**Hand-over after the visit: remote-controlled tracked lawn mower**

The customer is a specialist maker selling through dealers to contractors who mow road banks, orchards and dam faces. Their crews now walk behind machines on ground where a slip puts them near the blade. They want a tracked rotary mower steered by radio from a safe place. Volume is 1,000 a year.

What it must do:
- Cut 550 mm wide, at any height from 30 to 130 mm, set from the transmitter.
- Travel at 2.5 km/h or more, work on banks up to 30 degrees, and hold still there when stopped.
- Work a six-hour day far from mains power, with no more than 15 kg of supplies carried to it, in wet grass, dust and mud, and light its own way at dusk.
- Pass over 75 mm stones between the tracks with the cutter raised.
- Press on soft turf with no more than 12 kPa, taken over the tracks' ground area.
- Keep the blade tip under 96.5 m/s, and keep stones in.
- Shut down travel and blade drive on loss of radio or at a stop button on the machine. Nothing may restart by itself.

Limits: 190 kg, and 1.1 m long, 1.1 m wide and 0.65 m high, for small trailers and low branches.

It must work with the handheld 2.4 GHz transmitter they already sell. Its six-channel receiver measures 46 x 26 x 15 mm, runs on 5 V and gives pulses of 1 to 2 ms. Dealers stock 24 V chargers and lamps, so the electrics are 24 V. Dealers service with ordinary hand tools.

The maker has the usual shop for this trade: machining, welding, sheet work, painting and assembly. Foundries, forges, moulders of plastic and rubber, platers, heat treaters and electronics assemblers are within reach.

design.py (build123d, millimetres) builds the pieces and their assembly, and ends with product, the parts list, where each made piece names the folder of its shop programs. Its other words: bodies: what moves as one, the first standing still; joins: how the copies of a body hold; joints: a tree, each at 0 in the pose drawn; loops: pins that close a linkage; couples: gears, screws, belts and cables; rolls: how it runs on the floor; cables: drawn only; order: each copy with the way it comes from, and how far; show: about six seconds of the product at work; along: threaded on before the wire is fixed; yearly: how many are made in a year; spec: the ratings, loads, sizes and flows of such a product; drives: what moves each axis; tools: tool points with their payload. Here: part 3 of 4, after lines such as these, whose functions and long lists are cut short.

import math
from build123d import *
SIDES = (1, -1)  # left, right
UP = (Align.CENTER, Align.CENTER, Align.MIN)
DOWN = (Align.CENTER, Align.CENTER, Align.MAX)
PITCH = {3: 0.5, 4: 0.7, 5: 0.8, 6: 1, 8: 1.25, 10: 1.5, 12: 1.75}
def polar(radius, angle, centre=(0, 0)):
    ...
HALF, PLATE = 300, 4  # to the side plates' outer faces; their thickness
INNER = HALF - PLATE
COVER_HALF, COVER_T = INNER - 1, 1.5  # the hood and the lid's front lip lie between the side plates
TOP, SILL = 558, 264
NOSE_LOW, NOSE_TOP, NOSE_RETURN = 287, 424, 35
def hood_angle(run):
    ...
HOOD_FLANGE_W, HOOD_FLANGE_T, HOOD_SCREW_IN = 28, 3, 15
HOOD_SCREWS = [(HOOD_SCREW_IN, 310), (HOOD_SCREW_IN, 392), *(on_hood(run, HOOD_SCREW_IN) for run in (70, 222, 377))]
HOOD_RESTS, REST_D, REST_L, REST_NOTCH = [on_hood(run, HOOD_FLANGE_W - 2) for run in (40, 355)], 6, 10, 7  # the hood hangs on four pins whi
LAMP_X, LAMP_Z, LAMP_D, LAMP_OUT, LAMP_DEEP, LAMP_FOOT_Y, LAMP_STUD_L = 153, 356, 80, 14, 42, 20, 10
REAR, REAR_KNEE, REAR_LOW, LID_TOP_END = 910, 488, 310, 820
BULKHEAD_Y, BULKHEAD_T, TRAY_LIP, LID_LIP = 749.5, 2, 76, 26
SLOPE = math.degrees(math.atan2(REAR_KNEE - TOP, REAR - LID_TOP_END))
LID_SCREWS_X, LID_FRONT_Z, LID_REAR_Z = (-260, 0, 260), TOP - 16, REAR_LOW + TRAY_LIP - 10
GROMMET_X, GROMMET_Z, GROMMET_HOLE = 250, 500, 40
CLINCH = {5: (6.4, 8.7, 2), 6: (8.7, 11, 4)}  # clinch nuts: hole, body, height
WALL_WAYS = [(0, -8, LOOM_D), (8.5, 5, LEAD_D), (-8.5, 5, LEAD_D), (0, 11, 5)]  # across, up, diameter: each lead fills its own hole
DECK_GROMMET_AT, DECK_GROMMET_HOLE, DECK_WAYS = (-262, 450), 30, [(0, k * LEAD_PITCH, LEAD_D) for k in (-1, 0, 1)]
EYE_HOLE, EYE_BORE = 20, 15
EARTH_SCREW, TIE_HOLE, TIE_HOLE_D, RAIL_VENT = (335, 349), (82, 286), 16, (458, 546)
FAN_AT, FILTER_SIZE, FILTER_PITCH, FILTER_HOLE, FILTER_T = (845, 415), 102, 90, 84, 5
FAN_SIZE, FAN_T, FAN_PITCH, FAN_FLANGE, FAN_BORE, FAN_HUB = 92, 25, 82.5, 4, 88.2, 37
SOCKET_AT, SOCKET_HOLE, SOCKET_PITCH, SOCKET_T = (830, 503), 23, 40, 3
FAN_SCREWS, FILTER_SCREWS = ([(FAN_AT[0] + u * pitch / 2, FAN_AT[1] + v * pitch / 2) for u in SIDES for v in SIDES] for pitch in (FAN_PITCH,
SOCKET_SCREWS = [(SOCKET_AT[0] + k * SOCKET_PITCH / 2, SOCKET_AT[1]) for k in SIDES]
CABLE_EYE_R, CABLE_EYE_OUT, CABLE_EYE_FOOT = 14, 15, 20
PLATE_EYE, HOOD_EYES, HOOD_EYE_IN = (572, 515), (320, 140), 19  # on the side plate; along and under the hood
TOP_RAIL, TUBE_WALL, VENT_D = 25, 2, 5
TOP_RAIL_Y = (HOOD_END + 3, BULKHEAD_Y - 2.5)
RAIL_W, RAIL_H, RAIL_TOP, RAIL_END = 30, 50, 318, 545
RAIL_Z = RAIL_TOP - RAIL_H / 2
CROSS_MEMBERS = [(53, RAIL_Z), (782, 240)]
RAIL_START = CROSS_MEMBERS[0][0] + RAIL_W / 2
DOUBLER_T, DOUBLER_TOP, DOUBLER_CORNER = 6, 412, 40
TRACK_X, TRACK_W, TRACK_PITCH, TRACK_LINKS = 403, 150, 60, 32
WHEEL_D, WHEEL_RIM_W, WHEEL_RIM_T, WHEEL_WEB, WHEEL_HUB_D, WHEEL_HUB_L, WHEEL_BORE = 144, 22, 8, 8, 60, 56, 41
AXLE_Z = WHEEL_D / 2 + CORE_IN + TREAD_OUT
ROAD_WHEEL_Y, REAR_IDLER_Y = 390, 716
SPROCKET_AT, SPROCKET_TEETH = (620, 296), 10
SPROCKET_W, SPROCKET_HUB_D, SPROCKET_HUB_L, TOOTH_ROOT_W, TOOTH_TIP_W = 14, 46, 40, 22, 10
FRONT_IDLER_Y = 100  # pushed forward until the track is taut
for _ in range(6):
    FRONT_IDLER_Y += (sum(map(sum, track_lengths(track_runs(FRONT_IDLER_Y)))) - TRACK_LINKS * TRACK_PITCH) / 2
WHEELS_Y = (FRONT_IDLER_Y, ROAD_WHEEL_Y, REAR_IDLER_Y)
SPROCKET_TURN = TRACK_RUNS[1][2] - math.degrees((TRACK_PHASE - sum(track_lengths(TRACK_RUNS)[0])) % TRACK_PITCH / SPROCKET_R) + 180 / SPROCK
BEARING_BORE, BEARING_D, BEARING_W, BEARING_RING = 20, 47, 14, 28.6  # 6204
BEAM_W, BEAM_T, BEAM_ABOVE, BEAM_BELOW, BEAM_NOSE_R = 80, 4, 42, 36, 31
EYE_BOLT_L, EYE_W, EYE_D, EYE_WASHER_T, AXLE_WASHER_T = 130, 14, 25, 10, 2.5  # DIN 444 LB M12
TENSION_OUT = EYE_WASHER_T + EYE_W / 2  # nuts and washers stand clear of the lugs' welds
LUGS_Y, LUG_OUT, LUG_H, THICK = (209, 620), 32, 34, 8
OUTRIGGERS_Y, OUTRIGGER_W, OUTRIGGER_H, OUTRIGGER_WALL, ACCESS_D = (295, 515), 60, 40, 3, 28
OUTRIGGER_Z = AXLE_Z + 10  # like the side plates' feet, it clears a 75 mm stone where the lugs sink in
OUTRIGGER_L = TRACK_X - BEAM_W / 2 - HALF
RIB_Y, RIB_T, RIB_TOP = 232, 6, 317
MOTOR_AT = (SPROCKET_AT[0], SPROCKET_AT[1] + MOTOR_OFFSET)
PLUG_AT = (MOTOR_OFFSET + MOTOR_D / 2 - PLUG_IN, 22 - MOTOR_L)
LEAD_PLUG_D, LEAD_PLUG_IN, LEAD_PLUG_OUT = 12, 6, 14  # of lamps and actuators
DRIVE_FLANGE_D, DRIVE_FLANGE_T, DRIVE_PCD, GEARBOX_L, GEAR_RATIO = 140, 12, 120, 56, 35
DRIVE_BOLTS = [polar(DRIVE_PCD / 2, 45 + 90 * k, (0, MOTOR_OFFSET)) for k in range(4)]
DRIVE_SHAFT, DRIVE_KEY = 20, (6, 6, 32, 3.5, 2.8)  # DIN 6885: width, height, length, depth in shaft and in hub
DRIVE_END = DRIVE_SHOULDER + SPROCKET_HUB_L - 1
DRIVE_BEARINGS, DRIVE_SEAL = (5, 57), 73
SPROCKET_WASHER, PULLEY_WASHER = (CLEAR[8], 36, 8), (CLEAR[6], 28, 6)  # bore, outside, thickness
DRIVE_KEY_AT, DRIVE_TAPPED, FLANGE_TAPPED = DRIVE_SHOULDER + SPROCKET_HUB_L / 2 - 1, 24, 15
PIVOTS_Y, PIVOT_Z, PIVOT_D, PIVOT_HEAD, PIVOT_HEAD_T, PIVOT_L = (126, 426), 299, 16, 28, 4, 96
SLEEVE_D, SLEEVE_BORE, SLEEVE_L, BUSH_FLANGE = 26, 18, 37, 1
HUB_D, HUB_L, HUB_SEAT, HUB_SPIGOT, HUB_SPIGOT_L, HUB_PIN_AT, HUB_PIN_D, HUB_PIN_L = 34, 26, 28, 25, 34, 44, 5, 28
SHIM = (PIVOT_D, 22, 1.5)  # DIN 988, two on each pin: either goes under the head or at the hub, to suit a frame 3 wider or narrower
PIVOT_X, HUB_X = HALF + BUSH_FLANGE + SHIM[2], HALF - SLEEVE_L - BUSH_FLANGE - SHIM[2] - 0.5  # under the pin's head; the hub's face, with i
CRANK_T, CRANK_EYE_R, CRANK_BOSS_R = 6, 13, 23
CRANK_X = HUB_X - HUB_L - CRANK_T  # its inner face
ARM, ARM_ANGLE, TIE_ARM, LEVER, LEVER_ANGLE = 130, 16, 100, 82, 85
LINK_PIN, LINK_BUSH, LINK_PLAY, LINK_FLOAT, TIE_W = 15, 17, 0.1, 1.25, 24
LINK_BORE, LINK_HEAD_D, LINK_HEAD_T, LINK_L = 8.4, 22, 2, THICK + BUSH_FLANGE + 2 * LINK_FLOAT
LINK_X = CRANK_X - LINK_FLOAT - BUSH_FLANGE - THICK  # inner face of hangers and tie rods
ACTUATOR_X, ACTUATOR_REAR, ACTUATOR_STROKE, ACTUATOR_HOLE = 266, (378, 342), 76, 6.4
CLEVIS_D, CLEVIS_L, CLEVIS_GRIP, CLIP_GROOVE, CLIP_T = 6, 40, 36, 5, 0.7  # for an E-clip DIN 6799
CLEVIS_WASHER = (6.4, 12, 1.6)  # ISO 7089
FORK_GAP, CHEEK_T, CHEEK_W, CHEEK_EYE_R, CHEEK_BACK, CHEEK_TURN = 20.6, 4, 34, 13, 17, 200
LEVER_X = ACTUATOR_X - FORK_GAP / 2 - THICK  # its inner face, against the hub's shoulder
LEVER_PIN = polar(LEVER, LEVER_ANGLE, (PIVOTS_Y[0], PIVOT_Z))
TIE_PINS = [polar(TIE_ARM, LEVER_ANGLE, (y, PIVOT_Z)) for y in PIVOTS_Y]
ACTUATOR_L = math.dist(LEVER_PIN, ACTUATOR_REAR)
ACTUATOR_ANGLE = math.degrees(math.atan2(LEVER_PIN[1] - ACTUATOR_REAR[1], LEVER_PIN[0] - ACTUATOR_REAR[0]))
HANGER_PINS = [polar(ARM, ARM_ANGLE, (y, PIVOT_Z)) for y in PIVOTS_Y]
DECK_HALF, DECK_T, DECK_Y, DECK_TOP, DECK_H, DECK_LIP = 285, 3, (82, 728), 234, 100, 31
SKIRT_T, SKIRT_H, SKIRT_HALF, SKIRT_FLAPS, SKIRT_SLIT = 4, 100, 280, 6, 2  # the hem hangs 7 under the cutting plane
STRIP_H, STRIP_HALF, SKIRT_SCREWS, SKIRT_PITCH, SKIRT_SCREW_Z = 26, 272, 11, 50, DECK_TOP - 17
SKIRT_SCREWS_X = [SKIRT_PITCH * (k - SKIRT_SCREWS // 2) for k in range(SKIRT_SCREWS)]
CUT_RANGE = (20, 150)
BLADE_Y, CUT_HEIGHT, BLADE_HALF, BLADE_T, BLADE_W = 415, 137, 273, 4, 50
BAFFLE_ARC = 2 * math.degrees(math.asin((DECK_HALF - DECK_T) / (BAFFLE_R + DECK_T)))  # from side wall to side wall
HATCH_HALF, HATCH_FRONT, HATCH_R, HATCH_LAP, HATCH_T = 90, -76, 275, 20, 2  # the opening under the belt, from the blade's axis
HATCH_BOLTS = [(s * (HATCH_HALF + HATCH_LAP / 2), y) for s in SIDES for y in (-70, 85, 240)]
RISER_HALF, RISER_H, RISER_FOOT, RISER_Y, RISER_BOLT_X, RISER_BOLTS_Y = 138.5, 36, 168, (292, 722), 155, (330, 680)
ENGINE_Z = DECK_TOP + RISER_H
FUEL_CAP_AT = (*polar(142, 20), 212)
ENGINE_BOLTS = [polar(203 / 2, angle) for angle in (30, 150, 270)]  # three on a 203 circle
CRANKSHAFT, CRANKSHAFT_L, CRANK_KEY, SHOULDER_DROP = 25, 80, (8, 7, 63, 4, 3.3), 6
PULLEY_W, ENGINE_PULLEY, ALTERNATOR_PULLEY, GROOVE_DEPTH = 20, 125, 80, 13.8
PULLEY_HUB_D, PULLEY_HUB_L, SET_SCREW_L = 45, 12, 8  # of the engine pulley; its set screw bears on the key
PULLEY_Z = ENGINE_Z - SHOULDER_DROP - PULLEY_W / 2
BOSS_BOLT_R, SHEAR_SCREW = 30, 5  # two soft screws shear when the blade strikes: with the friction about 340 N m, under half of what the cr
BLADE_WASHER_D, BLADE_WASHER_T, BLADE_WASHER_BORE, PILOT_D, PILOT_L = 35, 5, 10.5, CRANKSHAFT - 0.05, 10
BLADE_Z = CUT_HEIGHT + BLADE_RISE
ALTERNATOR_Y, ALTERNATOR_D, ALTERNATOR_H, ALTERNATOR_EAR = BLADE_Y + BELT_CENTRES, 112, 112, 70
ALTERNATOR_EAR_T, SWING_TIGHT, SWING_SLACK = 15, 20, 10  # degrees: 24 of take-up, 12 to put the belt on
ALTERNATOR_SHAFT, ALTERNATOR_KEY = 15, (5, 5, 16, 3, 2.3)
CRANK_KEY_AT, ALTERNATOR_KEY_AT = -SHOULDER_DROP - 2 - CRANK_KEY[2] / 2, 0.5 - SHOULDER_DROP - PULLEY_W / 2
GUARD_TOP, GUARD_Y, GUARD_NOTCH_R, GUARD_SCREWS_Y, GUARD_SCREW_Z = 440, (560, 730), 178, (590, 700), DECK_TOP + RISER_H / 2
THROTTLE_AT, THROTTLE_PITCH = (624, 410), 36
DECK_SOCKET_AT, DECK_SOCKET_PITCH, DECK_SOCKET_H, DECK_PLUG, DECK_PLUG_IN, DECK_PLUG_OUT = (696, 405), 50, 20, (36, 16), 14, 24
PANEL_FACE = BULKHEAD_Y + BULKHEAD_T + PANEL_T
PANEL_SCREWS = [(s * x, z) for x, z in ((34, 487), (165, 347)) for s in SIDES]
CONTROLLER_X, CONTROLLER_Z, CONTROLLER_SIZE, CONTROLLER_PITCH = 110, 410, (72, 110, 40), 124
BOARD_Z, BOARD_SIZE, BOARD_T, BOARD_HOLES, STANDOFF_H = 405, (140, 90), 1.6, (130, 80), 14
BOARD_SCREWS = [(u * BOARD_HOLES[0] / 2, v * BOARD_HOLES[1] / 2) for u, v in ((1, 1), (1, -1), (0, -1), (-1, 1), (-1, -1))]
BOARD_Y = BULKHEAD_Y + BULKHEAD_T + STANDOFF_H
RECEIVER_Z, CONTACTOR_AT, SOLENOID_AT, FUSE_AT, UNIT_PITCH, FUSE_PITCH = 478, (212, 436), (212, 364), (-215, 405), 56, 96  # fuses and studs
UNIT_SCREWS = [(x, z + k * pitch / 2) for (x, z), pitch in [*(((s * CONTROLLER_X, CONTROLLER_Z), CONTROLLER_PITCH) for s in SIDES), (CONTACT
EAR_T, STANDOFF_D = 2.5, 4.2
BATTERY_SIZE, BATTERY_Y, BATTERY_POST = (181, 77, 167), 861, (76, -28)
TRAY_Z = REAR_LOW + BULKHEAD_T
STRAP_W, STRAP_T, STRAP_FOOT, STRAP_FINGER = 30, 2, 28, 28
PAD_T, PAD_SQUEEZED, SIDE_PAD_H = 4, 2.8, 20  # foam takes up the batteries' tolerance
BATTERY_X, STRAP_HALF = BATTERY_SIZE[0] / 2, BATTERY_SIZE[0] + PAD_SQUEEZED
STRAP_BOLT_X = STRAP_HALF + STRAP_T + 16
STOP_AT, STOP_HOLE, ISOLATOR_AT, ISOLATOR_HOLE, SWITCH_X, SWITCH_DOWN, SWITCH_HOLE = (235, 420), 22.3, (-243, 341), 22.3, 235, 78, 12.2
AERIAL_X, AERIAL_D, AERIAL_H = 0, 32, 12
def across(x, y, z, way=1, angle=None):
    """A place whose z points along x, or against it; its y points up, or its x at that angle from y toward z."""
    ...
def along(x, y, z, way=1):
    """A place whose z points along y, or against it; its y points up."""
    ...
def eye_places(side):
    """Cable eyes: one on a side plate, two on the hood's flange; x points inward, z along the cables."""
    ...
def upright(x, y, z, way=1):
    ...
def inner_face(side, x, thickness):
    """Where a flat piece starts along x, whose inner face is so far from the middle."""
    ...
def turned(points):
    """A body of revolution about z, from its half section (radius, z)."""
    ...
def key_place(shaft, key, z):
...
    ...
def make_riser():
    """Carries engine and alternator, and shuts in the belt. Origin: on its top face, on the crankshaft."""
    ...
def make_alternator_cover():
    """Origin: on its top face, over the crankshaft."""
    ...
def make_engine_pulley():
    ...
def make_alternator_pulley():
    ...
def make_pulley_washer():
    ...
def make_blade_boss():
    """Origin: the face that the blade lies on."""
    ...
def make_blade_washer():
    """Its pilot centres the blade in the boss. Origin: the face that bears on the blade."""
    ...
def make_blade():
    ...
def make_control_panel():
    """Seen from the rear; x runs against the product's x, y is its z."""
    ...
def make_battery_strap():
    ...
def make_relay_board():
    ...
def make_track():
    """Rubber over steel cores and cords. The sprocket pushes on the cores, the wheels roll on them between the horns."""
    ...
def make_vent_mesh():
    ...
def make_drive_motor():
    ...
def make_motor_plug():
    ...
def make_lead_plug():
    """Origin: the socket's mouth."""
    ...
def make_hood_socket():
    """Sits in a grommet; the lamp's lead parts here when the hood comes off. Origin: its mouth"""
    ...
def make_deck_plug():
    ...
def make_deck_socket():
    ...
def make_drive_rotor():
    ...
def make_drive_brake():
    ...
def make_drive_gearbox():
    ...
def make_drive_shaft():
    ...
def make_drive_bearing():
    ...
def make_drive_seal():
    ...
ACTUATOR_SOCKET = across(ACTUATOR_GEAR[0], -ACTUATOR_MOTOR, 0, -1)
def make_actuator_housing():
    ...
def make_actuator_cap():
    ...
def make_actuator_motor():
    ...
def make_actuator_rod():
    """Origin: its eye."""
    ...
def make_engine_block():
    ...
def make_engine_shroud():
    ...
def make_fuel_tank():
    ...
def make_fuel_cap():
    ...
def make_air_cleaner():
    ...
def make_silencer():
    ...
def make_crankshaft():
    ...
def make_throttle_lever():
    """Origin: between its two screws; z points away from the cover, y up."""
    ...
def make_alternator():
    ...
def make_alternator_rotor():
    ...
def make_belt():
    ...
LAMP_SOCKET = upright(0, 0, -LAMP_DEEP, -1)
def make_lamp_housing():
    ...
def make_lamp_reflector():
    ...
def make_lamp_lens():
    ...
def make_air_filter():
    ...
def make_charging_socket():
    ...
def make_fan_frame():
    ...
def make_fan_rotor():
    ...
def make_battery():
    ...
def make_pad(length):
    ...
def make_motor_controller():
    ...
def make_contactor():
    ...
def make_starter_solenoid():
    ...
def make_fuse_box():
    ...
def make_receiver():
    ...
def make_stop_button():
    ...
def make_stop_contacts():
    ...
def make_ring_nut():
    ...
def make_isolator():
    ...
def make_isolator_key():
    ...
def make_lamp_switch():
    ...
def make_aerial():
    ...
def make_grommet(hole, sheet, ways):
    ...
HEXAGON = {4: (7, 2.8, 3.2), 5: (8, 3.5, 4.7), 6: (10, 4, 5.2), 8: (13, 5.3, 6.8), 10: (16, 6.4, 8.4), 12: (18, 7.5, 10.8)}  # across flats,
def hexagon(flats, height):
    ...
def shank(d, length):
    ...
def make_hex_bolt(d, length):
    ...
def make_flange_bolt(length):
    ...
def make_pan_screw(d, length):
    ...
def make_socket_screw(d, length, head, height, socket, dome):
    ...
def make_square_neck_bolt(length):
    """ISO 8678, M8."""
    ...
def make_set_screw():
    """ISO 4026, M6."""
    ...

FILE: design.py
def make_rest_pin():
    """ISO 13918. Origin: its welded end."""
    return turned([(0, 0), (REST_D / 2, 0), (REST_D / 2, REST_L - 0.5), (REST_D / 2 - 0.5, REST_L), (0, REST_L)])


def make_nut(d, flats=None, height=None, collar=0):
    with BuildPart() as nut:
        add(hexagon(flats or HEXAGON[d][0], height or HEXAGON[d][2]))
        if collar:
            Cone(0.5 * HEXAGON[d][0] - 0.2, 0.4 * HEXAGON[d][0], HEXAGON[d][2] + collar, align=UP)
        Hole(d / 2)
    return nut.part


def make_flange_nut(d, flange):
    """DIN 6923."""
    flats = HEXAGON[d][0]
    with BuildPart() as nut:
        add([hexagon(flats, d), turned([(0, 0), (flange / 2, 0), (flange / 2, 1), (flats / 2 - 0.1, 0.3 * d), (0, 0.3 * d)])])
        Hole(d / 2)
    return nut.part


def make_ring(bore, outside, length):
    return ring(bore, outside, length)


def make_clinch_nut(d):
    hole, body, height = CLINCH[d]
    return turned([(d / 2, -0.9), (hole / 2, -0.9), (hole / 2, 0), (body / 2, 0), (body / 2, height), (d / 2, height)])


def make_clevis_pin():
    """Origin: under the head."""
    r, groove, end = CLEVIS_D / 2, CLIP_GROOVE / 2, CLEVIS_GRIP + CLIP_T + 0.05
    return turned([(0, 2), (4, 2), (5, 1), (5, 0), (r, 0), (r, -CLEVIS_GRIP), (groove, -CLEVIS_GRIP), (groove, -end), (r, -end), (r, 1 - CLEVIS_L), (r - 0.6, -CLEVIS_L), (0, -CLEVIS_L)])


def make_pin_clip():
    """DIN 6799, open toward -x."""
    with BuildPart() as clip:
        with BuildSketch():
            Circle(11 / 2)
            Circle(CLIP_GROOVE / 2, mode=Mode.SUBTRACT)
            Rectangle(6, 4.1, align=(Align.MAX, Align.CENTER), mode=Mode.SUBTRACT)
        extrude(amount=CLIP_T)
    return clip.part


def make_bush(bore, length):
    r = bore / 2
    return turned([(r, BUSH_FLANGE), (r + 4, BUSH_FLANGE), (r + 4, 0), (r + 1, 0), (r + 1, BUSH_FLANGE + 0.6 - length), (r + 0.8, BUSH_FLANGE - length), (r, BUSH_FLANGE - length)])


def make_key(key):
    with BuildPart() as bar:
        with BuildSketch():
            SlotOverall(key[2], key[0])
        extrude(amount=key[1])
    return bar.part


def make_eye_bolt():
    """DIN 444. Origin: its eye, on the face that bears; the shank points to x."""
    with BuildPart() as bolt:
        Cylinder(EYE_D / 2, EYE_W, align=UP)
        chamfer(bolt.edges().filter_by(GeomType.CIRCLE), 2)
        with Locations(across(0, 0, EYE_W / 2, -1)):
            add(shank(12, EYE_BOLT_L))
        Hole(12.3 / 2)
    return bolt.part


def make_spring_pin():
    """ISO 8752. Origin: one end; it runs down -z."""
    with BuildPart() as pin:
        Cylinder(HUB_PIN_D / 2, HUB_PIN_L, align=DOWN)
        chamfer(pin.edges().filter_by(GeomType.CIRCLE), 1, 0.5)
        Hole(HUB_PIN_D / 2 - 1)
        with Locations((0, -HUB_PIN_D / 2)):
            Box(0.6, HUB_PIN_D, HUB_PIN_L, align=DOWN, mode=Mode.SUBTRACT)
    return pin.part


# ---- Where the copies stand; left before right, front before rear
WHEEL_PLACES = [(s * TRACK_X, y, AXLE_Z) for s in SIDES for y in WHEELS_Y]
PIVOTS = [(s, y) for s in SIDES for y in PIVOTS_Y]
LINK_PINS = [(s, pin) for s in SIDES for pin in TIE_PINS + HANGER_PINS]

TENSIONERS = [(s * TRACK_X, out, y, lug, angle) for s in SIDES for y, lug, angle in ((FRONT_IDLER_Y, LUGS_Y[0], 0), (REAR_IDLER_Y, LUGS_Y[1], 180)) for out in (s, -s)]
SKIRTS = list(zip(DECK_Y, (-1, 1)))


def wheel_sides(reach, wheels=WHEEL_PLACES):
    return [across(x + way * reach, y, z, way) for x, y, z in wheels for way in SIDES]


if __name__ == "__main__":
    drives = [across(s * HALF, *SPROCKET_AT, s) for s in SIDES]
    outputs = [across(s * HALF, *SPROCKET_AT, s, SPROCKET_TURN) for s in SIDES]
    actuators = [across(s * ACTUATOR_X, *ACTUATOR_REAR, 1, ACTUATOR_ANGLE) for s in SIDES]
    lamps = [along(s * LAMP_X, 0, LAMP_Z, -1) for s in SIDES]
    engine, alternator = Pos(0, BLADE_Y, ENGINE_Z), Pos(0, ALTERNATOR_Y, ENGINE_Z)
    fan, stop, isolator = across(-INNER, *FAN_AT), along(STOP_AT[0], REAR, STOP_AT[1]), along(ISOLATOR_AT[0], REAR - COVER_T, ISOLATOR_AT[1])
    clevises = [across(s * (ACTUATOR_X + end * (FORK_GAP / 2 + CHEEK_T)), *pin, s * end, angle) for end, pin, angle in ((1, LEVER_PIN, 180), (-1, ACTUATOR_REAR, 90)) for s in SIDES]
    lug_faces = [along(x + out * (BEAM_W / 2 + TENSION_OUT), lug + way * THICK / 2, AXLE_Z, way) for x, out, y, lug, angle in TENSIONERS for way in (-1, 1)]
    pad_z = TRAY_Z + BATTERY_SIZE[2] - 2 - SIDE_PAD_H / 2
    pads = [place for s in SIDES for place in (across(s * BATTERY_SIZE[0], BATTERY_Y, pad_z, s), *(along(s * BATTERY_X, BATTERY_Y + way * BATTERY_SIZE[1] / 2, pad_z, way) for way in SIDES))]
    guard_x = RISER_HALF + COVER_T
    deck_socket, hood_sockets = across(-guard_x, *DECK_SOCKET_AT, -1), [eye_places(s)[1] * Pos(CABLE_EYE_OUT, 0, LEAD_PLUG_OUT) for s in SIDES]

    top_rail, side_rail, cross_member, beam, outrigger, rib = make_top_rail(), make_side_rail(), make_cross_member(), make_track_beam(), make_outrigger(), make_rib()
    gusset, cable_eye, lead_plug, side_pad, clevis_washer = make_gusset(), make_cable_eye(), make_lead_plug(), make_pad(SIDE_PAD_H), make_ring(*CLEVIS_WASHER)
    tension_lug, sleeve, actuator_lug, cheek, lug_cheek, hood_flange = make_tension_lug(), make_pivot_sleeve(), make_actuator_lug(), make_fork_cheek(), make_lug_cheek(), make_hood_flange()
    wheel, axle, spacer, sprocket, track = make_wheel(), make_axle(), make_axle_spacer(), make_sprocket(), make_track()
    inner_ring, outer_ring = make_ring(BEARING_BORE, BEARING_RING, BEARING_W), make_ring(BEARING_RING, BEARING_D, BEARING_W)
    motor, rotor, brake, gearbox, shaft, drive_bearing, seal = make_drive_motor(), make_drive_rotor(), make_drive_brake(), make_drive_gearbox(), make_drive_shaft(), make_drive_bearing(), make_drive_seal()
    pivot_pin, hub, crank, lever, tie_rod, hanger = make_pivot_pin(), make_crank_hub(), make_bell_crank(), make_push_lever(), make_tie_rod(), make_hanger()
    housing, cap, actuator_motor, rod = make_actuator_housing(), make_actuator_cap(), make_actuator_motor(), make_actuator_rod()
    skirt, strip, lamp, reflector, lens = make_skirt(), make_skirt_strip(), make_lamp_housing(), make_lamp_reflector(), make_lamp_lens()
    battery, controller, ring_nut, wall_grommet = make_battery(), make_motor_controller(), make_ring_nut(), make_grommet(GROMMET_HOLE, BULKHEAD_T, WALL_WAYS)
    small_grommet, lamp_nut, hood_socket = make_grommet(EYE_HOLE, COVER_T, [(0, 0, EYE_BORE)]), make_flange_nut(6, 14.2), make_hood_socket()
    doubler, rail_gusset, rest_pin, switch_guard, shim, neck_bolt = make_drive_doubler(), make_rail_gusset(), make_rest_pin(), make_switch_guard(), make_ring(*SHIM), make_square_neck_bolt(30)
    pivot_bush, link_bush, spring_pin, drive_key, eye_bolt = make_bush(PIVOT_D, 12), make_bush(LINK_PIN, THICK + BUSH_FLANGE), make_spring_pin(), make_key(DRIVE_KEY), make_eye_bolt()
    link_sleeve, clevis_pin, pin_clip = make_link_sleeve(), make_clevis_pin(), make_pin_clip()
    drive_screw, skirt_screw = make_socket_screw(8, 22, 13, 8, 6, 0.8), make_socket_screw(6, 20, 10.5, 3.3, 4, 3)
    eye_washer, axle_washer, sprocket_washer = make_ring(13, 30, EYE_WASHER_T), make_ring(13, 24, AXLE_WASHER_T), make_sprocket_washer()
    lock_nut, fan_nut, flange_nut, standoff = make_nut(6, collar=1.8), make_nut(4, collar=1.8), make_flange_nut(8, 17.9), make_ring(3, STANDOFF_D, STANDOFF_H)
    plug, thin_nut = make_motor_plug(), make_nut(12, 14, 2.4)
    tension_nut, clinch_nuts = make_nut(12), {d: make_clinch_nut(d) for d in CLINCH}
    bolts = {size: make_hex_bolt(*size) for size in ((5, 12), (6, 10), (6, 12), (6, 16), (8, 25), (8, 30), (10, 60), (12, 25), (12, 45))}
    flange_bolts = {length: make_flange_bolt(length) for length in (16, 20)}
    screws = {size: make_pan_screw(*size) for size in ((3, 6), (4, 8), (4, 10), (4, 35), (5, 8), (5, 10), (5, 12), (6, 12))}

    assembly = Compound(children=[
        across(INNER, 0, 0) * make_left_side_plate(),  # Left side plate-1
        across(-HALF, 0, 0) * make_right_side_plate(),  # Right side plate-1
        *[along(s * (INNER - TOP_RAIL / 2), TOP_RAIL_Y[0], TOP - TOP_RAIL / 2) * top_rail for s in SIDES],  # Top rail
        *[along(s * (INNER - RAIL_W / 2), RAIL_START, RAIL_Z) * side_rail for s in SIDES],  # Side rail
        *[across(inner_face(s, INNER - DOUBLER_T, DOUBLER_T), 0, 0) * doubler for s in SIDES],  # Drive doubler
        *[along(s * (INNER - DOUBLER_T), RAIL_END + PLATE / 2, RAIL_TOP, s) * rail_gusset for s in SIDES],  # Rail gusset
        *[across(s * INNER, y, z, -s) * rest_pin for s in SIDES for y, z in HOOD_RESTS],  # Rest pin
        *[across(-INNER, y, z) * cross_member for y, z in CROSS_MEMBERS],  # Cross member
        Pos(0, BULKHEAD_Y, REAR_LOW) * make_bulkhead(),  # Bulkhead-1
        *[Pos(s * TRACK_X, 0, AXLE_Z) * beam for s in SIDES],  # Track beam
        *[across(inner_face(s, HALF, OUTRIGGER_L), y, OUTRIGGER_Z) * outrigger for s in SIDES for y in OUTRIGGERS_Y],  # Outrigger
        *[along(s * HALF, RIB_Y + s * RIB_T / 2, AXLE_Z + BEAM_ABOVE, -s) * rib for s in SIDES],  # Rib
        *[along(s * HALF, OUTRIGGERS_Y[1] + s * RIB_T / 2, OUTRIGGER_Z + OUTRIGGER_H / 2, -s) * gusset for s in SIDES],  # Gusset
        *[place * cable_eye for s in SIDES for place in eye_places(s)],  # Cable eye
        *[place * Pos(CABLE_EYE_OUT, 0, 0) * small_grommet for s in SIDES for place in eye_places(s)],  # Eye grommet
        *[along(x + out * BEAM_W / 2, lug, AXLE_Z, -out) * tension_lug for x, out, y, lug, angle in TENSIONERS],  # Tension lug
        *[across(inner_face(s, HALF - SLEEVE_L, SLEEVE_L), y, PIVOT_Z) * sleeve for s, y in PIVOTS],  # Pivot sleeve
        *[across(inner_face(s, ACTUATOR_X + FORK_GAP / 2, THICK), *ACTUATOR_REAR) * actuator_lug for s in SIDES],  # Actuator lug
        *[across(s * (ACTUATOR_X - FORK_GAP / 2), *LEVER_PIN, s, CHEEK_TURN) * cheek for s in SIDES],  # Fork cheek
        *[across(s * (ACTUATOR_X + FORK_GAP / 2), *ACTUATOR_REAR, -s, 0) * lug_cheek for s in SIDES],  # Lug cheek
        *[along(x, y, z, way) * clinch_nuts[5] for y, z, way in ((BULKHEAD_Y + BULKHEAD_T, LID_FRONT_Z, 1), (REAR - COVER_T - BULKHEAD_T, LID_REAR_Z, -1)) for x in LID_SCREWS_X],  # Clinch nut
        across(HALF, *EARTH_SCREW) * screws[5, 10],  # Earth screw-1
        across(INNER, *EARTH_SCREW, -1) * make_flange_nut(5, 11.8),  # Earth nut-1

        *[across(*at) * wheel for at in WHEEL_PLACES],  # Wheel
        *[across(*at) * axle for at in WHEEL_PLACES],  # Axle
        *[place * inner_ring for place in wheel_sides(WHEEL_HUB_L / 2 - BEARING_W)],  # Inner ring
        *[place * outer_ring for place in wheel_sides(WHEEL_HUB_L / 2 - BEARING_W)],  # Outer ring
        *[place * spacer for place in wheel_sides(WHEEL_HUB_L / 2)],  # Axle spacer
        *[place * axle_washer for place in wheel_sides(BEAM_W / 2, WHEEL_PLACES[1::3])],  # Axle washer
        *[place * bolts[12, 25] for place in wheel_sides(BEAM_W / 2 + AXLE_WASHER_T, WHEEL_PLACES[1::3])],  # Axle bolt
        *[across(x + out * BEAM_W / 2, y, AXLE_Z, out) * eye_washer for x, out, y, lug, angle in TENSIONERS],  # Idler washer
        *[across(x + out * (BEAM_W / 2 + EYE_WASHER_T), y, AXLE_Z, out, angle) * eye_bolt for x, out, y, lug, angle in TENSIONERS],  # Eye bolt
        *[across(x + out * (BEAM_W / 2 + EYE_WASHER_T + EYE_W), y, AXLE_Z, out) * bolts[12, 45] for x, out, y, lug, angle in TENSIONERS],  # Idler bolt
        *[place * axle_washer for place in lug_faces],  # Tension washer
        *[place * Pos(0, 0, AXLE_WASHER_T) * tension_nut for place in lug_faces],  # Tension nut
        *[place * motor for place in drives],  # Drive motor
        *[across(s * HALF, *MOTOR_AT, s) * rotor for s in SIDES],  # Drive rotor
        *[place * brake for place in drives],  # Drive brake
        *[place * gearbox for place in drives],  # Gearbox
        *[place * shaft for place in outputs],  # Output shaft
        *[place * Pos(0, 0, z) * drive_bearing for place in drives for z in DRIVE_BEARINGS],  # Output bearing
        *[place * Pos(0, 0, DRIVE_SEAL) * seal for place in drives],  # Output seal
        *[across(s * (INNER - DOUBLER_T), SPROCKET_AT[0] + u, SPROCKET_AT[1] + v, -s) * drive_screw for s in SIDES for u, v in DRIVE_BOLTS],  # Drive screw
        *[place * along(0, *PLUG_AT) * plug for place in drives],  # Motor plug
        *[place * key_place(DRIVE_SHAFT, DRIVE_KEY, DRIVE_KEY_AT) * drive_key for place in outputs],  # Sprocket key
        *[across(s * TRACK_X, *SPROCKET_AT, s, SPROCKET_TURN) * sprocket for s in SIDES],  # Sprocket
        *[across(s * (TRACK_X + SPROCKET_HUB_L / 2), *SPROCKET_AT, s) * sprocket_washer for s in SIDES],  # Sprocket washer
        *[across(s * (TRACK_X + SPROCKET_HUB_L / 2 + SPROCKET_WASHER[2]), *SPROCKET_AT, s) * bolts[8, 25] for s in SIDES],  # Sprocket bolt
        *[Pos(s * TRACK_X, 0, 0) * track for s in SIDES],  # Track

        *[across(s * x, y, PIVOT_Z, s * way) * pivot_bush for s, y in PIVOTS for x, way in ((HALF, 1), (HALF - SLEEVE_L, -1))],  # Pivot bush
        *[across(s * PIVOT_X, y, PIVOT_Z, s) * pivot_pin for s, y in PIVOTS],  # Pivot pin
        *[across(s * x, y, PIVOT_Z, s) * shim for s, y in PIVOTS for x in (PIVOT_X - SHIM[2], HUB_X)],  # Pivot shim
        *[across(s * HUB_X, y, PIVOT_Z, s) * hub for s, y in PIVOTS],  # Crank hub
        *[along(s * (HUB_X - HUB_PIN_AT), y + HUB_PIN_L / 2, PIVOT_Z) * spring_pin for s, y in PIVOTS],  # Spring pin
        *[across(inner_face(s, CRANK_X, CRANK_T), y, PIVOT_Z) * crank for s, y in PIVOTS],  # Bell crank
        *[across(inner_face(s, LEVER_X, THICK), PIVOTS_Y[0], PIVOT_Z) * lever for s in SIDES],  # Push lever
        across(0, PIVOTS_Y[0], PIVOT_Z) * make_cross_tube(),  # Cross tube-1
        *[across(inner_face(s, LINK_X, THICK), (TIE_PINS[0][0] + TIE_PINS[1][0]) / 2, TIE_PINS[0][1]) * tie_rod for s in SIDES],  # Tie rod
        *[across(s * (LINK_X + THICK), *pin, s) * link_bush for s, pin in LINK_PINS],  # Link bush
        *[across(s * CRANK_X, *pin, -s) * link_sleeve for s, pin in LINK_PINS],  # Link sleeve
        *[across(s * (CRANK_X - LINK_L - LINK_HEAD_T), *pin, -s) * bolts[8, 30] for s, pin in LINK_PINS],  # Link screw
        *[across(s * (CRANK_X + CRANK_T), *pin, s) * flange_nut for s, pin in LINK_PINS],  # Link nut
        *[place * housing for place in actuators],  # Actuator housing
        *[place * cap for place in actuators],  # Actuator cap
        *[place * actuator_motor for place in actuators],  # Actuator motor
        *[across(s * ACTUATOR_X, *LEVER_PIN, 1, ACTUATOR_ANGLE) * rod for s in SIDES],  # Actuator rod
        *[place * clevis_pin for place in clevises],  # Clevis pin
        *[place * upright(0, 0, -CHEEK_T - FORK_GAP - THICK, -1) * clevis_washer for place in clevises],  # Clevis washer
        *[place * Pos(0, 0, -CLEVIS_GRIP - CLIP_T) * pin_clip for place in clevises],  # Pin clip
        *[place * ACTUATOR_SOCKET * lead_plug for place in actuators],  # Actuator plug

        Pos(0, BLADE_Y, DECK_TOP) * make_deck(),  # Deck-1
        Pos(0, BLADE_Y, DECK_TOP - DECK_T) * Rot(0, 0, 90 - BAFFLE_ARC / 2) * make_baffle(),  # Baffle-1
        *[Pos(x, BLADE_Y + y, DECK_TOP) * clinch_nuts[6] for x, y in HATCH_BOLTS],  # Hatch nut
        Pos(0, BLADE_Y, DECK_TOP - DECK_T) * make_belt_hatch(),  # Belt hatch-1
        *[upright(x, BLADE_Y + y, DECK_TOP - DECK_T - HATCH_T, -1) * bolts[6, 12] for x, y in HATCH_BOLTS],  # Hatch bolt
        *[across(inner_face(s, LINK_X, THICK), *pin) * hanger for s in SIDES for pin in HANGER_PINS],  # Hanger
        *[along(0, y, SKIRT_SCREW_Z, way) * skirt for y, way in SKIRTS],  # Skirt
        *[along(0, y + way * SKIRT_T, SKIRT_SCREW_Z, way) * strip for y, way in SKIRTS],  # Skirt strip
        *[along(x, y + way * (SKIRT_T + DECK_T), SKIRT_SCREW_Z, way) * skirt_screw for y, way in SKIRTS for x in SKIRT_SCREWS_X],  # Skirt screw
        *[along(x, y - way * DECK_T, SKIRT_SCREW_Z, -way) * lock_nut for y, way in SKIRTS for x in SKIRT_SCREWS_X],  # Skirt nut
        engine * make_riser(),  # Riser-1
        *[upright(s * RISER_BOLT_X, y, DECK_TOP - DECK_T, -1) * flange_bolts[16] for s in SIDES for y in RISER_BOLTS_Y],  # Riser bolt
        *[Pos(s * RISER_BOLT_X, y, DECK_TOP + DECK_T) * flange_nut for s in SIDES for y in RISER_BOLTS_Y],  # Riser nut
        engine * make_engine_block(),  # Engine block-1
        engine * make_engine_shroud(),  # Engine shroud-1
        engine * make_fuel_tank(),  # Fuel tank-1
        engine * Pos(*FUEL_CAP_AT) * make_fuel_cap(),  # Fuel cap-1
        engine * make_air_cleaner(),  # Air cleaner-1
        engine * make_silencer(),  # Silencer-1
        engine * make_crankshaft(),  # Crankshaft-1
        *[engine * upright(x, y, -DECK_T, -1) * flange_bolts[20] for x, y in ENGINE_BOLTS],  # Engine bolt
        engine * key_place(CRANKSHAFT, CRANK_KEY, CRANK_KEY_AT) * make_key(CRANK_KEY),  # Crankshaft key-1
        Pos(0, BLADE_Y, PULLEY_Z) * make_engine_pulley(),  # Engine pulley-1
        across(CRANKSHAFT / 2 - CRANK_KEY[3] + CRANK_KEY[1] + SET_SCREW_L, BLADE_Y, PULLEY_Z - (PULLEY_W + PULLEY_HUB_L) / 2) * make_set_screw(),  # Pulley screw-1
        Pos(0, BLADE_Y, BLADE_Z + BLADE_T) * make_blade_boss(),  # Blade boss-1
        Pos(0, BLADE_Y, CUT_HEIGHT) * make_blade(),  # Blade-1
        Pos(0, BLADE_Y, BLADE_Z) * make_blade_washer(),  # Blade washer-1
        upright(0, BLADE_Y, BLADE_Z - BLADE_WASHER_T, -1) * bolts[10, 60],  # Blade bolt-1
        *[upright(s * BOSS_BOLT_R, BLADE_Y, BLADE_Z, -1) * bolts[SHEAR_SCREW, 12] for s in SIDES],  # Blade screw
        alternator * make_alternator(),  # Alternator-1
        alternator * make_alternator_rotor(),  # Alternator rotor-1
        *[alternator * upright(s * ALTERNATOR_EAR, 0, -DECK_T, -1) * neck_bolt for s in SIDES],  # Alternator bolt
        *[alternator * Pos(s * ALTERNATOR_EAR, 0, ALTERNATOR_EAR_T) * flange_nut for s in SIDES],  # Alternator nut
        alternator * key_place(ALTERNATOR_SHAFT, ALTERNATOR_KEY, ALTERNATOR_KEY_AT) * make_key(ALTERNATOR_KEY),  # Alternator key-1
        Pos(0, ALTERNATOR_Y, PULLEY_Z) * make_alternator_pulley(),  # Alternator pulley-1
        upright(0, ALTERNATOR_Y, PULLEY_Z - PULLEY_W / 2, -1) * make_pulley_washer(),  # Pulley washer-1
        upright(0, ALTERNATOR_Y, PULLEY_Z - PULLEY_W / 2 - PULLEY_WASHER[2], -1) * bolts[6, 16],  # Pulley bolt-1
        Pos(0, BLADE_Y, PULLEY_Z) * make_belt(),  # Belt-1
        Pos(0, BLADE_Y, GUARD_TOP) * make_alternator_cover(),  # Alternator cover-1
        *[across(s * guard_x, y, GUARD_SCREW_Z, s) * bolts[6, 10] for s in SIDES for y in GUARD_SCREWS_Y],  # Cover screw
        *[across(s * (RISER_HALF - DECK_T), y, GUARD_SCREW_Z, -s) * clinch_nuts[6] for s in SIDES for y in GUARD_SCREWS_Y],  # Cover nut
        deck_socket * make_deck_socket(),  # Deck socket-1
        deck_socket * make_deck_plug(),  # Deck plug-1
        *[across(-RISER_HALF, DECK_SOCKET_AT[0] + k * DECK_SOCKET_PITCH / 2, DECK_SOCKET_AT[1]) * screws[4, 8] for k in SIDES],  # Deck socket screw
        across(-guard_x, *THROTTLE_AT, -1) * make_throttle_lever(),  # Throttle lever-1
        *[across(-RISER_HALF, THROTTLE_AT[0] + k * THROTTLE_PITCH / 2, THROTTLE_AT[1]) * screws[5, 12] for k in SIDES],  # Throttle screw

        along(0, BULKHEAD_Y + BULKHEAD_T, 0) * make_control_panel(),  # Control panel-1
        *[along(x, BULKHEAD_Y, z, -1) * screws[5, 8] for x, z in PANEL_SCREWS],  # Panel screw
        *[along(x, BULKHEAD_Y + BULKHEAD_T, BOARD_Z + z) * standoff for x, z in BOARD_SCREWS],  # Standoff
        along(0, BOARD_Y, BOARD_Z) * make_relay_board(),  # Relay board-1
        *[along(x, BOARD_Y + BOARD_T, BOARD_Z + z) * screws[3, 6] for x, z in BOARD_SCREWS],  # Board screw
        *[along(s * CONTROLLER_X, PANEL_FACE, CONTROLLER_Z) * controller for s in SIDES],  # Motor controller
        along(CONTACTOR_AT[0], PANEL_FACE, CONTACTOR_AT[1]) * make_contactor(),  # Contactor-1
        along(SOLENOID_AT[0], PANEL_FACE, SOLENOID_AT[1]) * make_starter_solenoid(),  # Starter solenoid-1
        along(FUSE_AT[0], PANEL_FACE, FUSE_AT[1]) * make_fuse_box(),  # Fuse box-1
        along(0, PANEL_FACE, RECEIVER_Z) * make_receiver(),  # Receiver-1
        *[along(x, PANEL_FACE + EAR_T, z) * screws[4, 8] for x, z in UNIT_SCREWS],  # Unit screw
        *[Pos(s * BATTERY_X, BATTERY_Y, TRAY_Z) * battery for s in SIDES],  # Battery
        Pos(0, BATTERY_Y, TRAY_Z + BATTERY_SIZE[2]) * Rot(0, 0, 90) * make_pad(2 * BATTERY_SIZE[0] - 12),  # Battery pad-1
        *[place * side_pad for place in pads],  # Side pad
        Pos(0, BATTERY_Y, TRAY_Z) * make_battery_strap(),  # Battery strap-1
        *[upright(s * STRAP_BOLT_X, BATTERY_Y, REAR_LOW, -1) * bolts[6, 16] for s in SIDES],  # Strap bolt
        *[Pos(s * STRAP_BOLT_X, BATTERY_Y, TRAY_Z + STRAP_T) * lock_nut for s in SIDES],  # Strap nut
        *[along(s * GROMMET_X, BULKHEAD_Y, GROMMET_Z, -1) * wall_grommet for s in SIDES],  # Wall grommet
        along(DECK_GROMMET_AT[0], BULKHEAD_Y, DECK_GROMMET_AT[1], -1) * make_grommet(DECK_GROMMET_HOLE, BULKHEAD_T, DECK_WAYS),  # Deck grommet-1
        fan * make_fan_frame(),  # Fan frame-1
        fan * make_fan_rotor(),  # Fan rotor-1
        *[across(-HALF, y, z, -1) * screws[4, 35] for y, z in FAN_SCREWS],  # Fan screw
        *[across(FAN_T - INNER, y, z) * fan_nut for y, z in FAN_SCREWS],  # Fan nut
        across(HALF, *FAN_AT) * make_air_filter(),  # Air filter-1
        *[across(HALF + FILTER_T, y, z) * screws[4, 10] for y, z in FILTER_SCREWS],  # Filter screw
        across(HALF, *SOCKET_AT) * make_charging_socket(),  # Charging socket-1
        *[across(HALF + SOCKET_T, y, z) * screws[4, 8] for y, z in SOCKET_SCREWS],  # Socket screw
        Pos() * make_lid(),  # Lid-1
        *[along(x, y, z, way) * screws[5, 8] for y, z, way in ((BULKHEAD_Y - COVER_T, LID_FRONT_Z, -1), (REAR, LID_REAR_Z, 1)) for x in LID_SCREWS_X],  # Lid screw
        stop * make_stop_button(),  # Stop button-1
        stop * make_stop_contacts(),  # Stop contacts-1
        stop * upright(0, 0, -COVER_T, -1) * ring_nut,  # Stop nut-1

        isolator * make_isolator(),  # Isolator-1
        isolator * make_isolator_key(),  # Isolator key-1
        isolator * ring_nut,  # Isolator nut-1
        *[place * switch_guard for place in (stop, isolator)],  # Switch guard
        on_slope(SWITCH_X) * make_lamp_switch(),  # Lamp switch-1
        on_slope(SWITCH_X) * thin_nut,  # Switch nut-1
        on_slope(AERIAL_X) * make_aerial(),  # Aerial-1
        on_slope(AERIAL_X) * upright(0, 0, -COVER_T, -1) * thin_nut,  # Aerial nut-1

        Pos() * make_hood(),  # Hood-1
        *[across(inner_face(s, COVER_HALF - HOOD_FLANGE_T, HOOD_FLANGE_T), 0, 0) * hood_flange for s in SIDES],  # Hood flange
        *[across(s * (COVER_HALF - HOOD_FLANGE_T), y, z, -s) * clinch_nuts[6] for s in SIDES for y, z in HOOD_SCREWS],  # Hood nut
        Pos() * make_vent_mesh(),  # Vent mesh-1
        *[across(s * HALF, y, z, s) * screws[6, 12] for s in SIDES for y, z in HOOD_SCREWS],  # Hood screw
        *[place * lamp for place in lamps],  # Lamp housing
        *[place * reflector for place in lamps],  # Lamp reflector
        *[place * lens for place in lamps],  # Lamp lens
        *[place * LAMP_SOCKET * lead_plug for place in lamps],  # Lamp plug
        *[upright(s * LAMP_X, LAMP_FOOT_Y, NOSE_LOW, -1) * lamp_nut for s in SIDES],  # Lamp nut
        *[place * hood_socket for place in hood_sockets],  # Hood socket
        *[place * lead_plug for place in hood_sockets],  # Hood plug
    ])


def copies(name, *numbers):
    return [f"{name}-{n}" for n in numbers]


def every(name, count):
    return copies(name, *range(1, count + 1))


def thread(d, start, end, male=False, pitch=None):
    return {"male": male, "d": d, "pitch": pitch or PITCH[d], "from": list(start), "to": list(end)}


def tapped(d, places, start, end):
    return [thread(d, (x, y, start), (x, y, end)) for x, y in places]


def made(name, finish, material="mild steel S235", threads=None):
    return {name: {"folder": name.lower().replace(" ", "_"), "material": material, "finish": finish, **({"threads": threads} if threads else {})}}


def bought(name, what, finish=None, material=None, grams=None, threads=None, **more):
    entry = {"bought": what, "finish": finish, "material": material, "grams": grams, "threads": threads, **more}
    return {name: {key: value for key, value in entry.items() if value}}


def put(names, way=None, travel=0, **more):
    return {"put": [names] if isinstance(names, str) else names, **({"from": list(way), "travel": travel} if way else {}), **more}


def group(name, *steps):
    return {"group": name, "steps": list(steps)}


def hinge(name, on, moves, at, axis=(1, 0, 0), **more):
    return {"name": name, "type": "hinge", "on": on, "moves": moves, "at": list(at), "axis": list(axis), **more}


BLUE, BLACK, ZINC = "#1f62cf paint", "black paint", "zinc steel"
GEAR_MOTOR = "brushless motor 24 V 500 W 3000 rpm with Hall sensors, spring brake 2.5 N m and offset gearbox 35:1"
ACTUATOR = "linear actuator 24 V 1.5 A, 1500 N, holding 2500 N, 6 mm/s, stroke 76, self-locking screw, two limit switches"
ENGINE = "vertical-shaft four-stroke petrol engine 224 cm3, 14 N m at 2800 rpm, with governor, 24 V starter motor and spring-applied flywheel brake 5 N m, held off by 24 V 0.5 A, that grounds the ignition as it closes"
ALTERNATOR = "alternator 28 V 40 A with regulator"
LAMP = "LED work lamp 80 mm, 24 V 18 W"
FAN = "fan 92 x 25 with brushless motor 24 V 3 W"
STOP = "latching emergency stop switch with a 40 mm mushroom head, M22, two NC contacts 24 V 10 A"
ISOLATOR = "battery isolator switch 24 V 100 A with key"
SWITCH = "splash-proof toggle switch 24 V 10 A with an M12 bush"
AERIAL = "low aerial 2.4 GHz with an M12 bush"
FLANGE_BOLT = "hex flange bolt M8 x {}, class 8.8, zinc plated, DIN 6921"
KEY = "parallel key DIN6885 A {} x {} x {}, steel C45"
SEALING_GROMMET = "slit rubber sealing grommet for a {} mm hole, {} mm panel, for leads of {} mm"
DECK_CONNECTOR = "keyed sealed connector with a latch, 3 poles of 80 A and 2 of 10 A"
X, NX, Y, NY, Z, NZ = (1, 0, 0), (-1, 0, 0), (0, 1, 0), (0, -1, 0), (0, 0, 1), (0, 0, -1)
HANDS = [(1, 1, "left"), (2, -1, "right")]  # copy number, side, name
WHEEL_NAMES = [f"{hand} {wheel}" for _, _, hand in HANDS for wheel in ("front idler", "road wheel", "rear idler")]
ROD_WAY, OFF_SLOPE, INTO_SLOPE = (0, *polar(1, ACTUATOR_ANGLE)), (0, *polar(1, SLOPE + 90)), (0, *polar(1, SLOPE - 90))
HOOD_WAY = (0, *polar(1, hood_angle(HOOD_EYES[0]) - 90))
LIFT_RANGE = [math.degrees(math.asin((HANGER_PINS[0][1] - PIVOT_Z + cut - CUT_HEIGHT) / ARM)) - ARM_ANGLE for cut in CUT_RANGE]
ROD_RANGE = [round(math.dist(polar(LEVER, LEVER_ANGLE + turn, (PIVOTS_Y[0], PIVOT_Z)), ACTUATOR_REAR) - ACTUATOR_L, 1) for turn in LIFT_RANGE]

PIECES = [
    *(made(name, BLUE) for name in ("Right side plate", "Top rail", "Side rail", "Drive doubler", "Rail gusset", "Cross member", "Bulkhead", "Track beam", "Outrigger", "Rib", "Gusset", "Cable eye", "Tension lug", "Pivot sleeve", "Actuator lug", "Hood", "Hood flange", "Lid", "Switch guard", "Alternator cover")),
    made("Left side plate", BLUE, threads=tapped(4, FILTER_SCREWS + SOCKET_SCREWS, PLATE, 0)),
    *(made(name, BLACK) for name in ("Crank hub", "Bell crank", "Push lever", "Cross tube", "Tie rod", "Hanger", "Deck", "Baffle", "Belt hatch", "Skirt strip", "Riser", "Battery strap")),
    *(made(name, BLACK, "structural steel S355") for name in ("Fork cheek", "Lug cheek")),
    made("Wheel", BLACK, "ductile iron"),
    made("Sprocket", BLACK, "cast steel"),
    *(made(name, ZINC, "steel C45") for name in ("Axle", "Pivot pin", "Link sleeve", "Blade boss", "Blade washer")),
    *(made(name, ZINC) for name in ("Axle spacer", "Engine pulley", "Alternator pulley", "Sprocket washer", "Pulley washer")),
    made("Blade", "blackened steel", "alloy steel 42CrMo4"),
    made("Skirt", "#38352f rubber", "rubber"),
    made("Control panel", "aluminium", "aluminium 5052-H32"),
    made("Relay board", "green", "FR4"),

    bought("Track", f"rubber track {TRACK_W} x {TRACK_PITCH} x {TRACK_LINKS} with steel cores and cords", "black rubber", "rubber", 9000),
    bought("Drive motor", GEAR_MOTOR, BLACK, "steel", 2000),
    bought("Drive rotor", GEAR_MOTOR, "steel", "steel", 800),
    bought("Drive brake", GEAR_MOTOR, BLACK, "steel", 750),
    bought("Gearbox", GEAR_MOTOR, "aluminium", "aluminium", 1300, tapped(8, DRIVE_BOLTS, 0, DRIVE_FLANGE_T + 1)),
    bought("Output shaft", GEAR_MOTOR, "steel", "steel", 850, tapped(8, [(0, 0)], DRIVE_END, DRIVE_END - DRIVE_TAPPED)),
    bought("Output bearing", GEAR_MOTOR, "steel", "steel", 130),
    bought("Output seal", GEAR_MOTOR, "black rubber", "rubber", 15),
    bought("Motor plug", "keyed motor plug, 3 power poles of 45 A and 7 signal poles", "black plastic", "PA6", 70),
    *(bought(name, "keyed sealed plug, 2 poles of 10 A", "black plastic", "PA6", 4) for name in ("Actuator plug", "Lamp plug", "Hood plug")),
    bought("Hood socket", "keyed sealed in-line socket, 2 poles of 10 A", "black plastic", "PA6", 6),
    bought("Deck socket", f"panel socket of a {DECK_CONNECTOR}", "black plastic", "PA6", 60, tapped(4, [(k * DECK_SOCKET_PITCH / 2, 0) for k in SIDES], 0, 10)),
    bought("Deck plug", f"plug of a {DECK_CONNECTOR}", "black plastic", "PA6", 50),
    bought("Actuator housing", ACTUATOR, "aluminium", "aluminium", 480),
    bought("Actuator cap", ACTUATOR, "black plastic", "PA6", 15),
    bought("Actuator motor", ACTUATOR, "#4a4e55 paint", "steel", 350),
    bought("Actuator rod", ACTUATOR, "aluminium", "aluminium", 130),
    bought("Engine block", ENGINE, "aluminium", "aluminium", 8900, tapped(8, ENGINE_BOLTS, 0, 21)),
    bought("Engine shroud", ENGINE, "black plastic", "PP", 1100),
    bought("Fuel tank", ENGINE, "#c0281e plastic", "HDPE", 600),
    bought("Fuel cap", ENGINE, "black plastic", "HDPE", 40),
    bought("Air cleaner", ENGINE, "black plastic", "PP", 650),
    bought("Silencer", ENGINE, ZINC, "steel", 900),
    bought("Crankshaft", ENGINE, "steel", "steel", 4200, tapped(10, [(0, 0)], -CRANKSHAFT_L, 30 - CRANKSHAFT_L)),
    bought("Throttle lever", "throttle lever with friction disc and Bowden cable", "black plastic", "PA6", 140, tapped(5, [(k * THROTTLE_PITCH / 2, 0) for k in SIDES], 0, 12)),
    bought("Alternator", ALTERNATOR, "aluminium", "aluminium", 2300),
    bought("Alternator rotor", ALTERNATOR, "steel", "steel", 1700, tapped(6, [(0, 0)], 1 - SHOULDER_DROP - PULLEY_W, 15 - SHOULDER_DROP - PULLEY_W)),
    bought("Belt", "cogged wedge belt XPA 782, 12.7 x 10", "black rubber", "rubber", 90),
    bought("Lamp housing", LAMP, "black paint", "aluminium", 190, [thread(6, *((0, NOSE_LOW + COVER_T - down - LAMP_Z, -LAMP_FOOT_Y) for down in (0, LAMP_STUD_L)), True)]),
    bought("Lamp reflector", LAMP, "chrome", "PC", 25),
    bought("Lamp lens", LAMP, "clear", "PC", 25),
    bought("Vent mesh", "expanded steel 18 x 9 x 0.8, cut to size", BLUE, "steel", 420),
    bought("Battery", "sealed lead AGM starter battery 12 V 20 Ah, size 51913, for charging by an alternator", "black plastic", "ABS", 5900),
    *(bought(name, f"self-adhesive EPDM foam strip 30 x {PAD_T}, {length} long", "black rubber", "foam", length / 50) for name, length in (("Battery pad", 2 * BATTERY_SIZE[0] - 12), ("Side pad", SIDE_PAD_H))),
    bought("Motor controller", "potted brushless motor controller 24 V, limited to 40 A, with its own 50 A fuse, soft start and ramps, neutral interlock, pulse input and brake output", "aluminium", "aluminium", 420),
    bought("Contactor", "DC contactor 24 V 100 A, coil 0.3 A", "black plastic", "PA6", 260),
    bought("Starter solenoid", "starter solenoid 24 V 150 A, coil 1.5 A", ZINC, "steel", 180),
    bought("Fuse box", "fuse box with a main fuse of 100 A, blade fuses of 50 A, 10 A and 10 A, and a return bar", "black plastic", "PA6", 120),
    bought("Receiver", "radio receiver 2.4 GHz, 6 channels, 5 V, with fail-safe and adhesive pad", "black plastic", "ABS", 15),
    bought("Fan frame", FAN, "black plastic", "PBT", 60),
    bought("Fan rotor", FAN, "black plastic", "PBT", 40),
    bought("Air filter", "fan filter guard with mat", "black plastic", "ABS", 30),
    bought("Charging socket", "charging socket 24 V 10 A with flap", "black plastic", "PA6", 30),
    bought("Stop button", STOP, "red plastic", "PA6", 30, [thread(22, (0, 0, -1), (0, 0, -13), True, 1.5)]),
    bought("Stop contacts", STOP, "black plastic", "PA6", 35),
    bought("Stop nut", STOP, "black plastic", "PA6", 3, [thread(22, (0, 0, 0), (0, 0, 6), pitch=1.5)]),
    bought("Isolator", ISOLATOR, "black plastic", "PA6", 110, [thread(22, (0, 0, 14), (0, 0, -1), True, 1.5)]),
    bought("Isolator key", ISOLATOR, "red plastic", "PA6", 8),
    bought("Isolator nut", ISOLATOR, "black plastic", "PA6", 3, [thread(22, (0, 0, 0), (0, 0, 6), pitch=1.5)]),
    bought("Lamp switch", SWITCH, "chrome", "brass", 22, [thread(12, (0, 0, 10), (0, 0, -1), True, 0.75)]),
    bought("Switch nut", SWITCH, "chrome", "brass", 1, [thread(12, (0, 0, 0), (0, 0, 2.4), pitch=0.75)]),
    bought("Aerial", AERIAL, "black plastic", "ABS", 25, [thread(12, (0, 0, -1), (0, 0, -10), True, 0.75)]),
    bought("Aerial nut", AERIAL, "chrome", "brass", 1, [thread(12, (0, 0, 0), (0, 0, 2.4), pitch=0.75)]),
    *(bought(name, SEALING_GROMMET.format(hole, BULKHEAD_T, ", ".join(str(d) for _, _, d in ways)), "black rubber", "rubber", grams, flexible=True)
      for name, hole, ways, grams in (("Wall grommet", GROMMET_HOLE, WALL_WAYS, 10), ("Deck grommet", DECK_GROMMET_HOLE, DECK_WAYS, 6))),
    bought("Eye grommet", f"rubber grommet for a {EYE_HOLE} mm hole, {EYE_HOLE} x {EYE_BORE}, {COVER_T} mm panel", "black rubber", "rubber", 2, flexible=True),

    *(bought(name, "BEARING 6204-2RS") for name in ("Inner ring", "Outer ring")),
    bought("Pivot bush", "flanged composite bush 16 x 18 x 12, flange 24", "bronze", "steel", 6.3),
    bought("Link bush", "flanged composite bush 15 x 17 x 9, flange 23", "bronze", "steel", 4.9),
    bought("Pivot shim", "shim ring {} x {} x {}, steel, DIN 988".format(*SHIM), "steel", "steel", 2.1),
    bought("Rest pin", f"weld pin {REST_D} x {REST_L}, ISO 13918 UT, steel", BLUE, "steel", 2.2),
    bought("Blade screw", f"hexagon shear screw M{SHEAR_SCREW} x 12, class 4.8, zinc plated", ZINC, "steel", 3.3, [thread(SHEAR_SCREW, (0, 0, 0), (0, 0, -12), True)]),
    bought("Alternator bolt", "cup head bolt with a short square neck M8 x 30, ISO 8678, class 8.8, zinc plated", ZINC, "steel", 18, [thread(8, (0, 0, -8), (0, 0, -30), True)]),
    bought("Clevis pin", "clevis pin 6 x 40 with a groove for an E-clip, zinc-plated", ZINC, "steel", 10),
    bought("Spring pin", "slotted spring pin ISO 8752 5 x 28, heavy duty, 17.54 kN", "blackened steel", "spring steel", 2.6),
    bought("Eye bolt", f"eye bolt DIN 444 LB M12 x {EYE_BOLT_L}, threaded to the eye, 8.8", "blackened steel", "steel", 135, [thread(12, (EYE_BOLT_L, 0, EYE_W / 2), (EYE_D, 0, EYE_W / 2), True)]),
    bought("Idler washer", f"steel spacer for M12, 13 x 30 x {EYE_WASHER_T}, zinc plated", ZINC, "steel", 45),
    *(bought(name, KEY.format(*key), "steel", "steel", round(math.prod(key[:3]) * 0.0075)) for name, key in (("Sprocket key", DRIVE_KEY), ("Crankshaft key", CRANK_KEY), ("Alternator key", ALTERNATOR_KEY))),
    *(bought(name, FLANGE_BOLT.format(length), ZINC, "steel", 15, [thread(8, (0, 0, -2.5), (0, 0, -length), True)]) for name, length in (("Riser bolt", 16), ("Engine bolt", 20))),
    *(bought(name, what, "brass") for name, what in (("Skirt screw", "ISO7380 M6x20"), ("Axle bolt", "ISO4017 M12x25"), ("Idler bolt", "ISO4017 M12x45"))),  # yellow zinc
    *(bought(name, f"serrated flange nut M{d}, class 8, zinc plated, DIN 6923", ZINC, "steel", grams, tapped(d, [(0, 0)], 0, d)) for name, d, grams in (("Riser nut", 8, 7), ("Link nut", 8, 7), ("Alternator nut", 8, 7), ("Lamp nut", 6, 3.3), ("Earth nut", 5, 2.1))),
    *(bought(name, what) for what, names in {
        "ISO4017 M6x10": ("Cover screw",), "ISO4017 M6x12": ("Hatch bolt",), "ISO4017 M6x16": ("Pulley bolt", "Strap bolt"), "ISO4017 M8x25": ("Sprocket bolt",), "ISO4017 M8x30": ("Link screw",),
        "ISO4017 M10x60": ("Blade bolt",), "ISO4762 M8x22": ("Drive screw",), "ISO4026 M6x8": ("Pulley screw",),
        "ISO7045 M3x6": ("Board screw",), "ISO7045 M4x8": ("Socket screw", "Unit screw", "Deck socket screw"), "ISO7045 M4x10": ("Filter screw",), "ISO7045 M4x35": ("Fan screw",),
        "ISO7045 M5x8": ("Panel screw", "Lid screw"), "ISO7045 M5x10": ("Earth screw",), "ISO7045 M5x12": ("Throttle screw",), "ISO7045 M6x12": ("Hood screw",),
        "ISO10511 M4": ("Fan nut",), "ISO4032 M12": ("Tension nut",), "ISO7040 M6": ("Skirt nut", "Strap nut"),
        "ISO7089 M6": ("Clevis washer",), "ISO7089 M12": ("Axle washer", "Tension washer"), "DIN6799 5": ("Pin clip",), "CLINCH M5": ("Clinch nut",), "CLINCH M6": ("Hood nut", "Cover nut", "Hatch nut"), "STANDOFF M3x14": ("Standoff",)}.items() for name in names),
]

ENGINE_PARTS = [f"{name}-1" for name in ("Engine block", "Engine shroud", "Fuel tank", "Fuel cap", "Air cleaner", "Silencer")]
LINK_PARTS = ("Link sleeve", "Link screw", "Link nut")
BODIES = {
    "frame": ["Left side plate-1"],
    **{name: [f"Wheel-{n}", *copies("Outer ring", 2 * n - 1, 2 * n)] for n, name in enumerate(WHEEL_NAMES, 1)},
    **{f"{hand} sprocket": [f"{name}-{n}" for name in ("Sprocket", "Output shaft", "Sprocket key", "Sprocket washer", "Sprocket bolt")] for n, s, hand in HANDS},
    **{f"{hand} rotor": [f"Drive rotor-{n}"] for n, s, hand in HANDS},
    "lift shaft": ["Cross tube-1", *(copy for name in ("Pivot pin", "Crank hub", "Spring pin", "Bell crank") for copy in copies(name, 1, 3)), *(copy for name in ("Push lever", "Fork cheek", "Clevis pin", "Clevis washer", "Pin clip") for copy in every(name, 2)),
                   *(copy for name in LINK_PARTS for copy in copies(name, 1, 3, 5, 7)), *copies("Pivot shim", 1, 2, 5, 6)],
    **{f"{hand} rear crank": [*(f"{name}-{2 * n}" for name in ("Pivot pin", "Crank hub", "Spring pin", "Bell crank")), *(copy for name in LINK_PARTS for copy in copies(name, 4 * n - 2, 4 * n)), *copies("Pivot shim", 4 * n - 1, 4 * n)] for n, s, hand in HANDS},
    **{f"{hand} tie rod": [f"Tie rod-{n}", *copies("Link bush", 4 * n - 3, 4 * n - 2)] for n, s, hand in HANDS},
    **{f"{hand} actuator": [f"Actuator {name}-{n}" for name in ("housing", "cap", "motor", "plug")] for n, s, hand in HANDS},
    **{f"{hand} rod": [f"Actuator rod-{n}"] for n, s, hand in HANDS},
    "deck": [*ENGINE_PARTS, *copies("Link bush", 3, 4, 7, 8), *(copy for name, count in (
        ("Deck", 1), ("Baffle", 1), ("Belt hatch", 1), ("Hatch nut", 6), ("Hatch bolt", 6), ("Hanger", 4), ("Skirt", 2), ("Skirt strip", 2), ("Skirt screw", 2 * SKIRT_SCREWS), ("Skirt nut", 2 * SKIRT_SCREWS), ("Riser", 1), ("Riser bolt", 4), ("Riser nut", 4), ("Engine bolt", 3),
        ("Alternator", 1), ("Alternator bolt", 2), ("Alternator nut", 2), ("Belt", 1), ("Alternator cover", 1), ("Cover screw", 4), ("Cover nut", 4), ("Deck socket", 1), ("Deck plug", 1), ("Deck socket screw", 2), ("Throttle lever", 1), ("Throttle screw", 2)) for copy in every(name, count))],
    "blade": [*(f"{name}-1" for name in ("Blade", "Blade boss", "Blade washer", "Blade bolt", "Crankshaft", "Crankshaft key", "Engine pulley", "Pulley screw")), *every("Blade screw", 2)],
    "alternator rotor": [f"{name}-1" for name in ("Alternator rotor", "Alternator key", "Alternator pulley", "Pulley washer", "Pulley bolt")],
    "fan rotor": ["Fan rotor-1"],
}
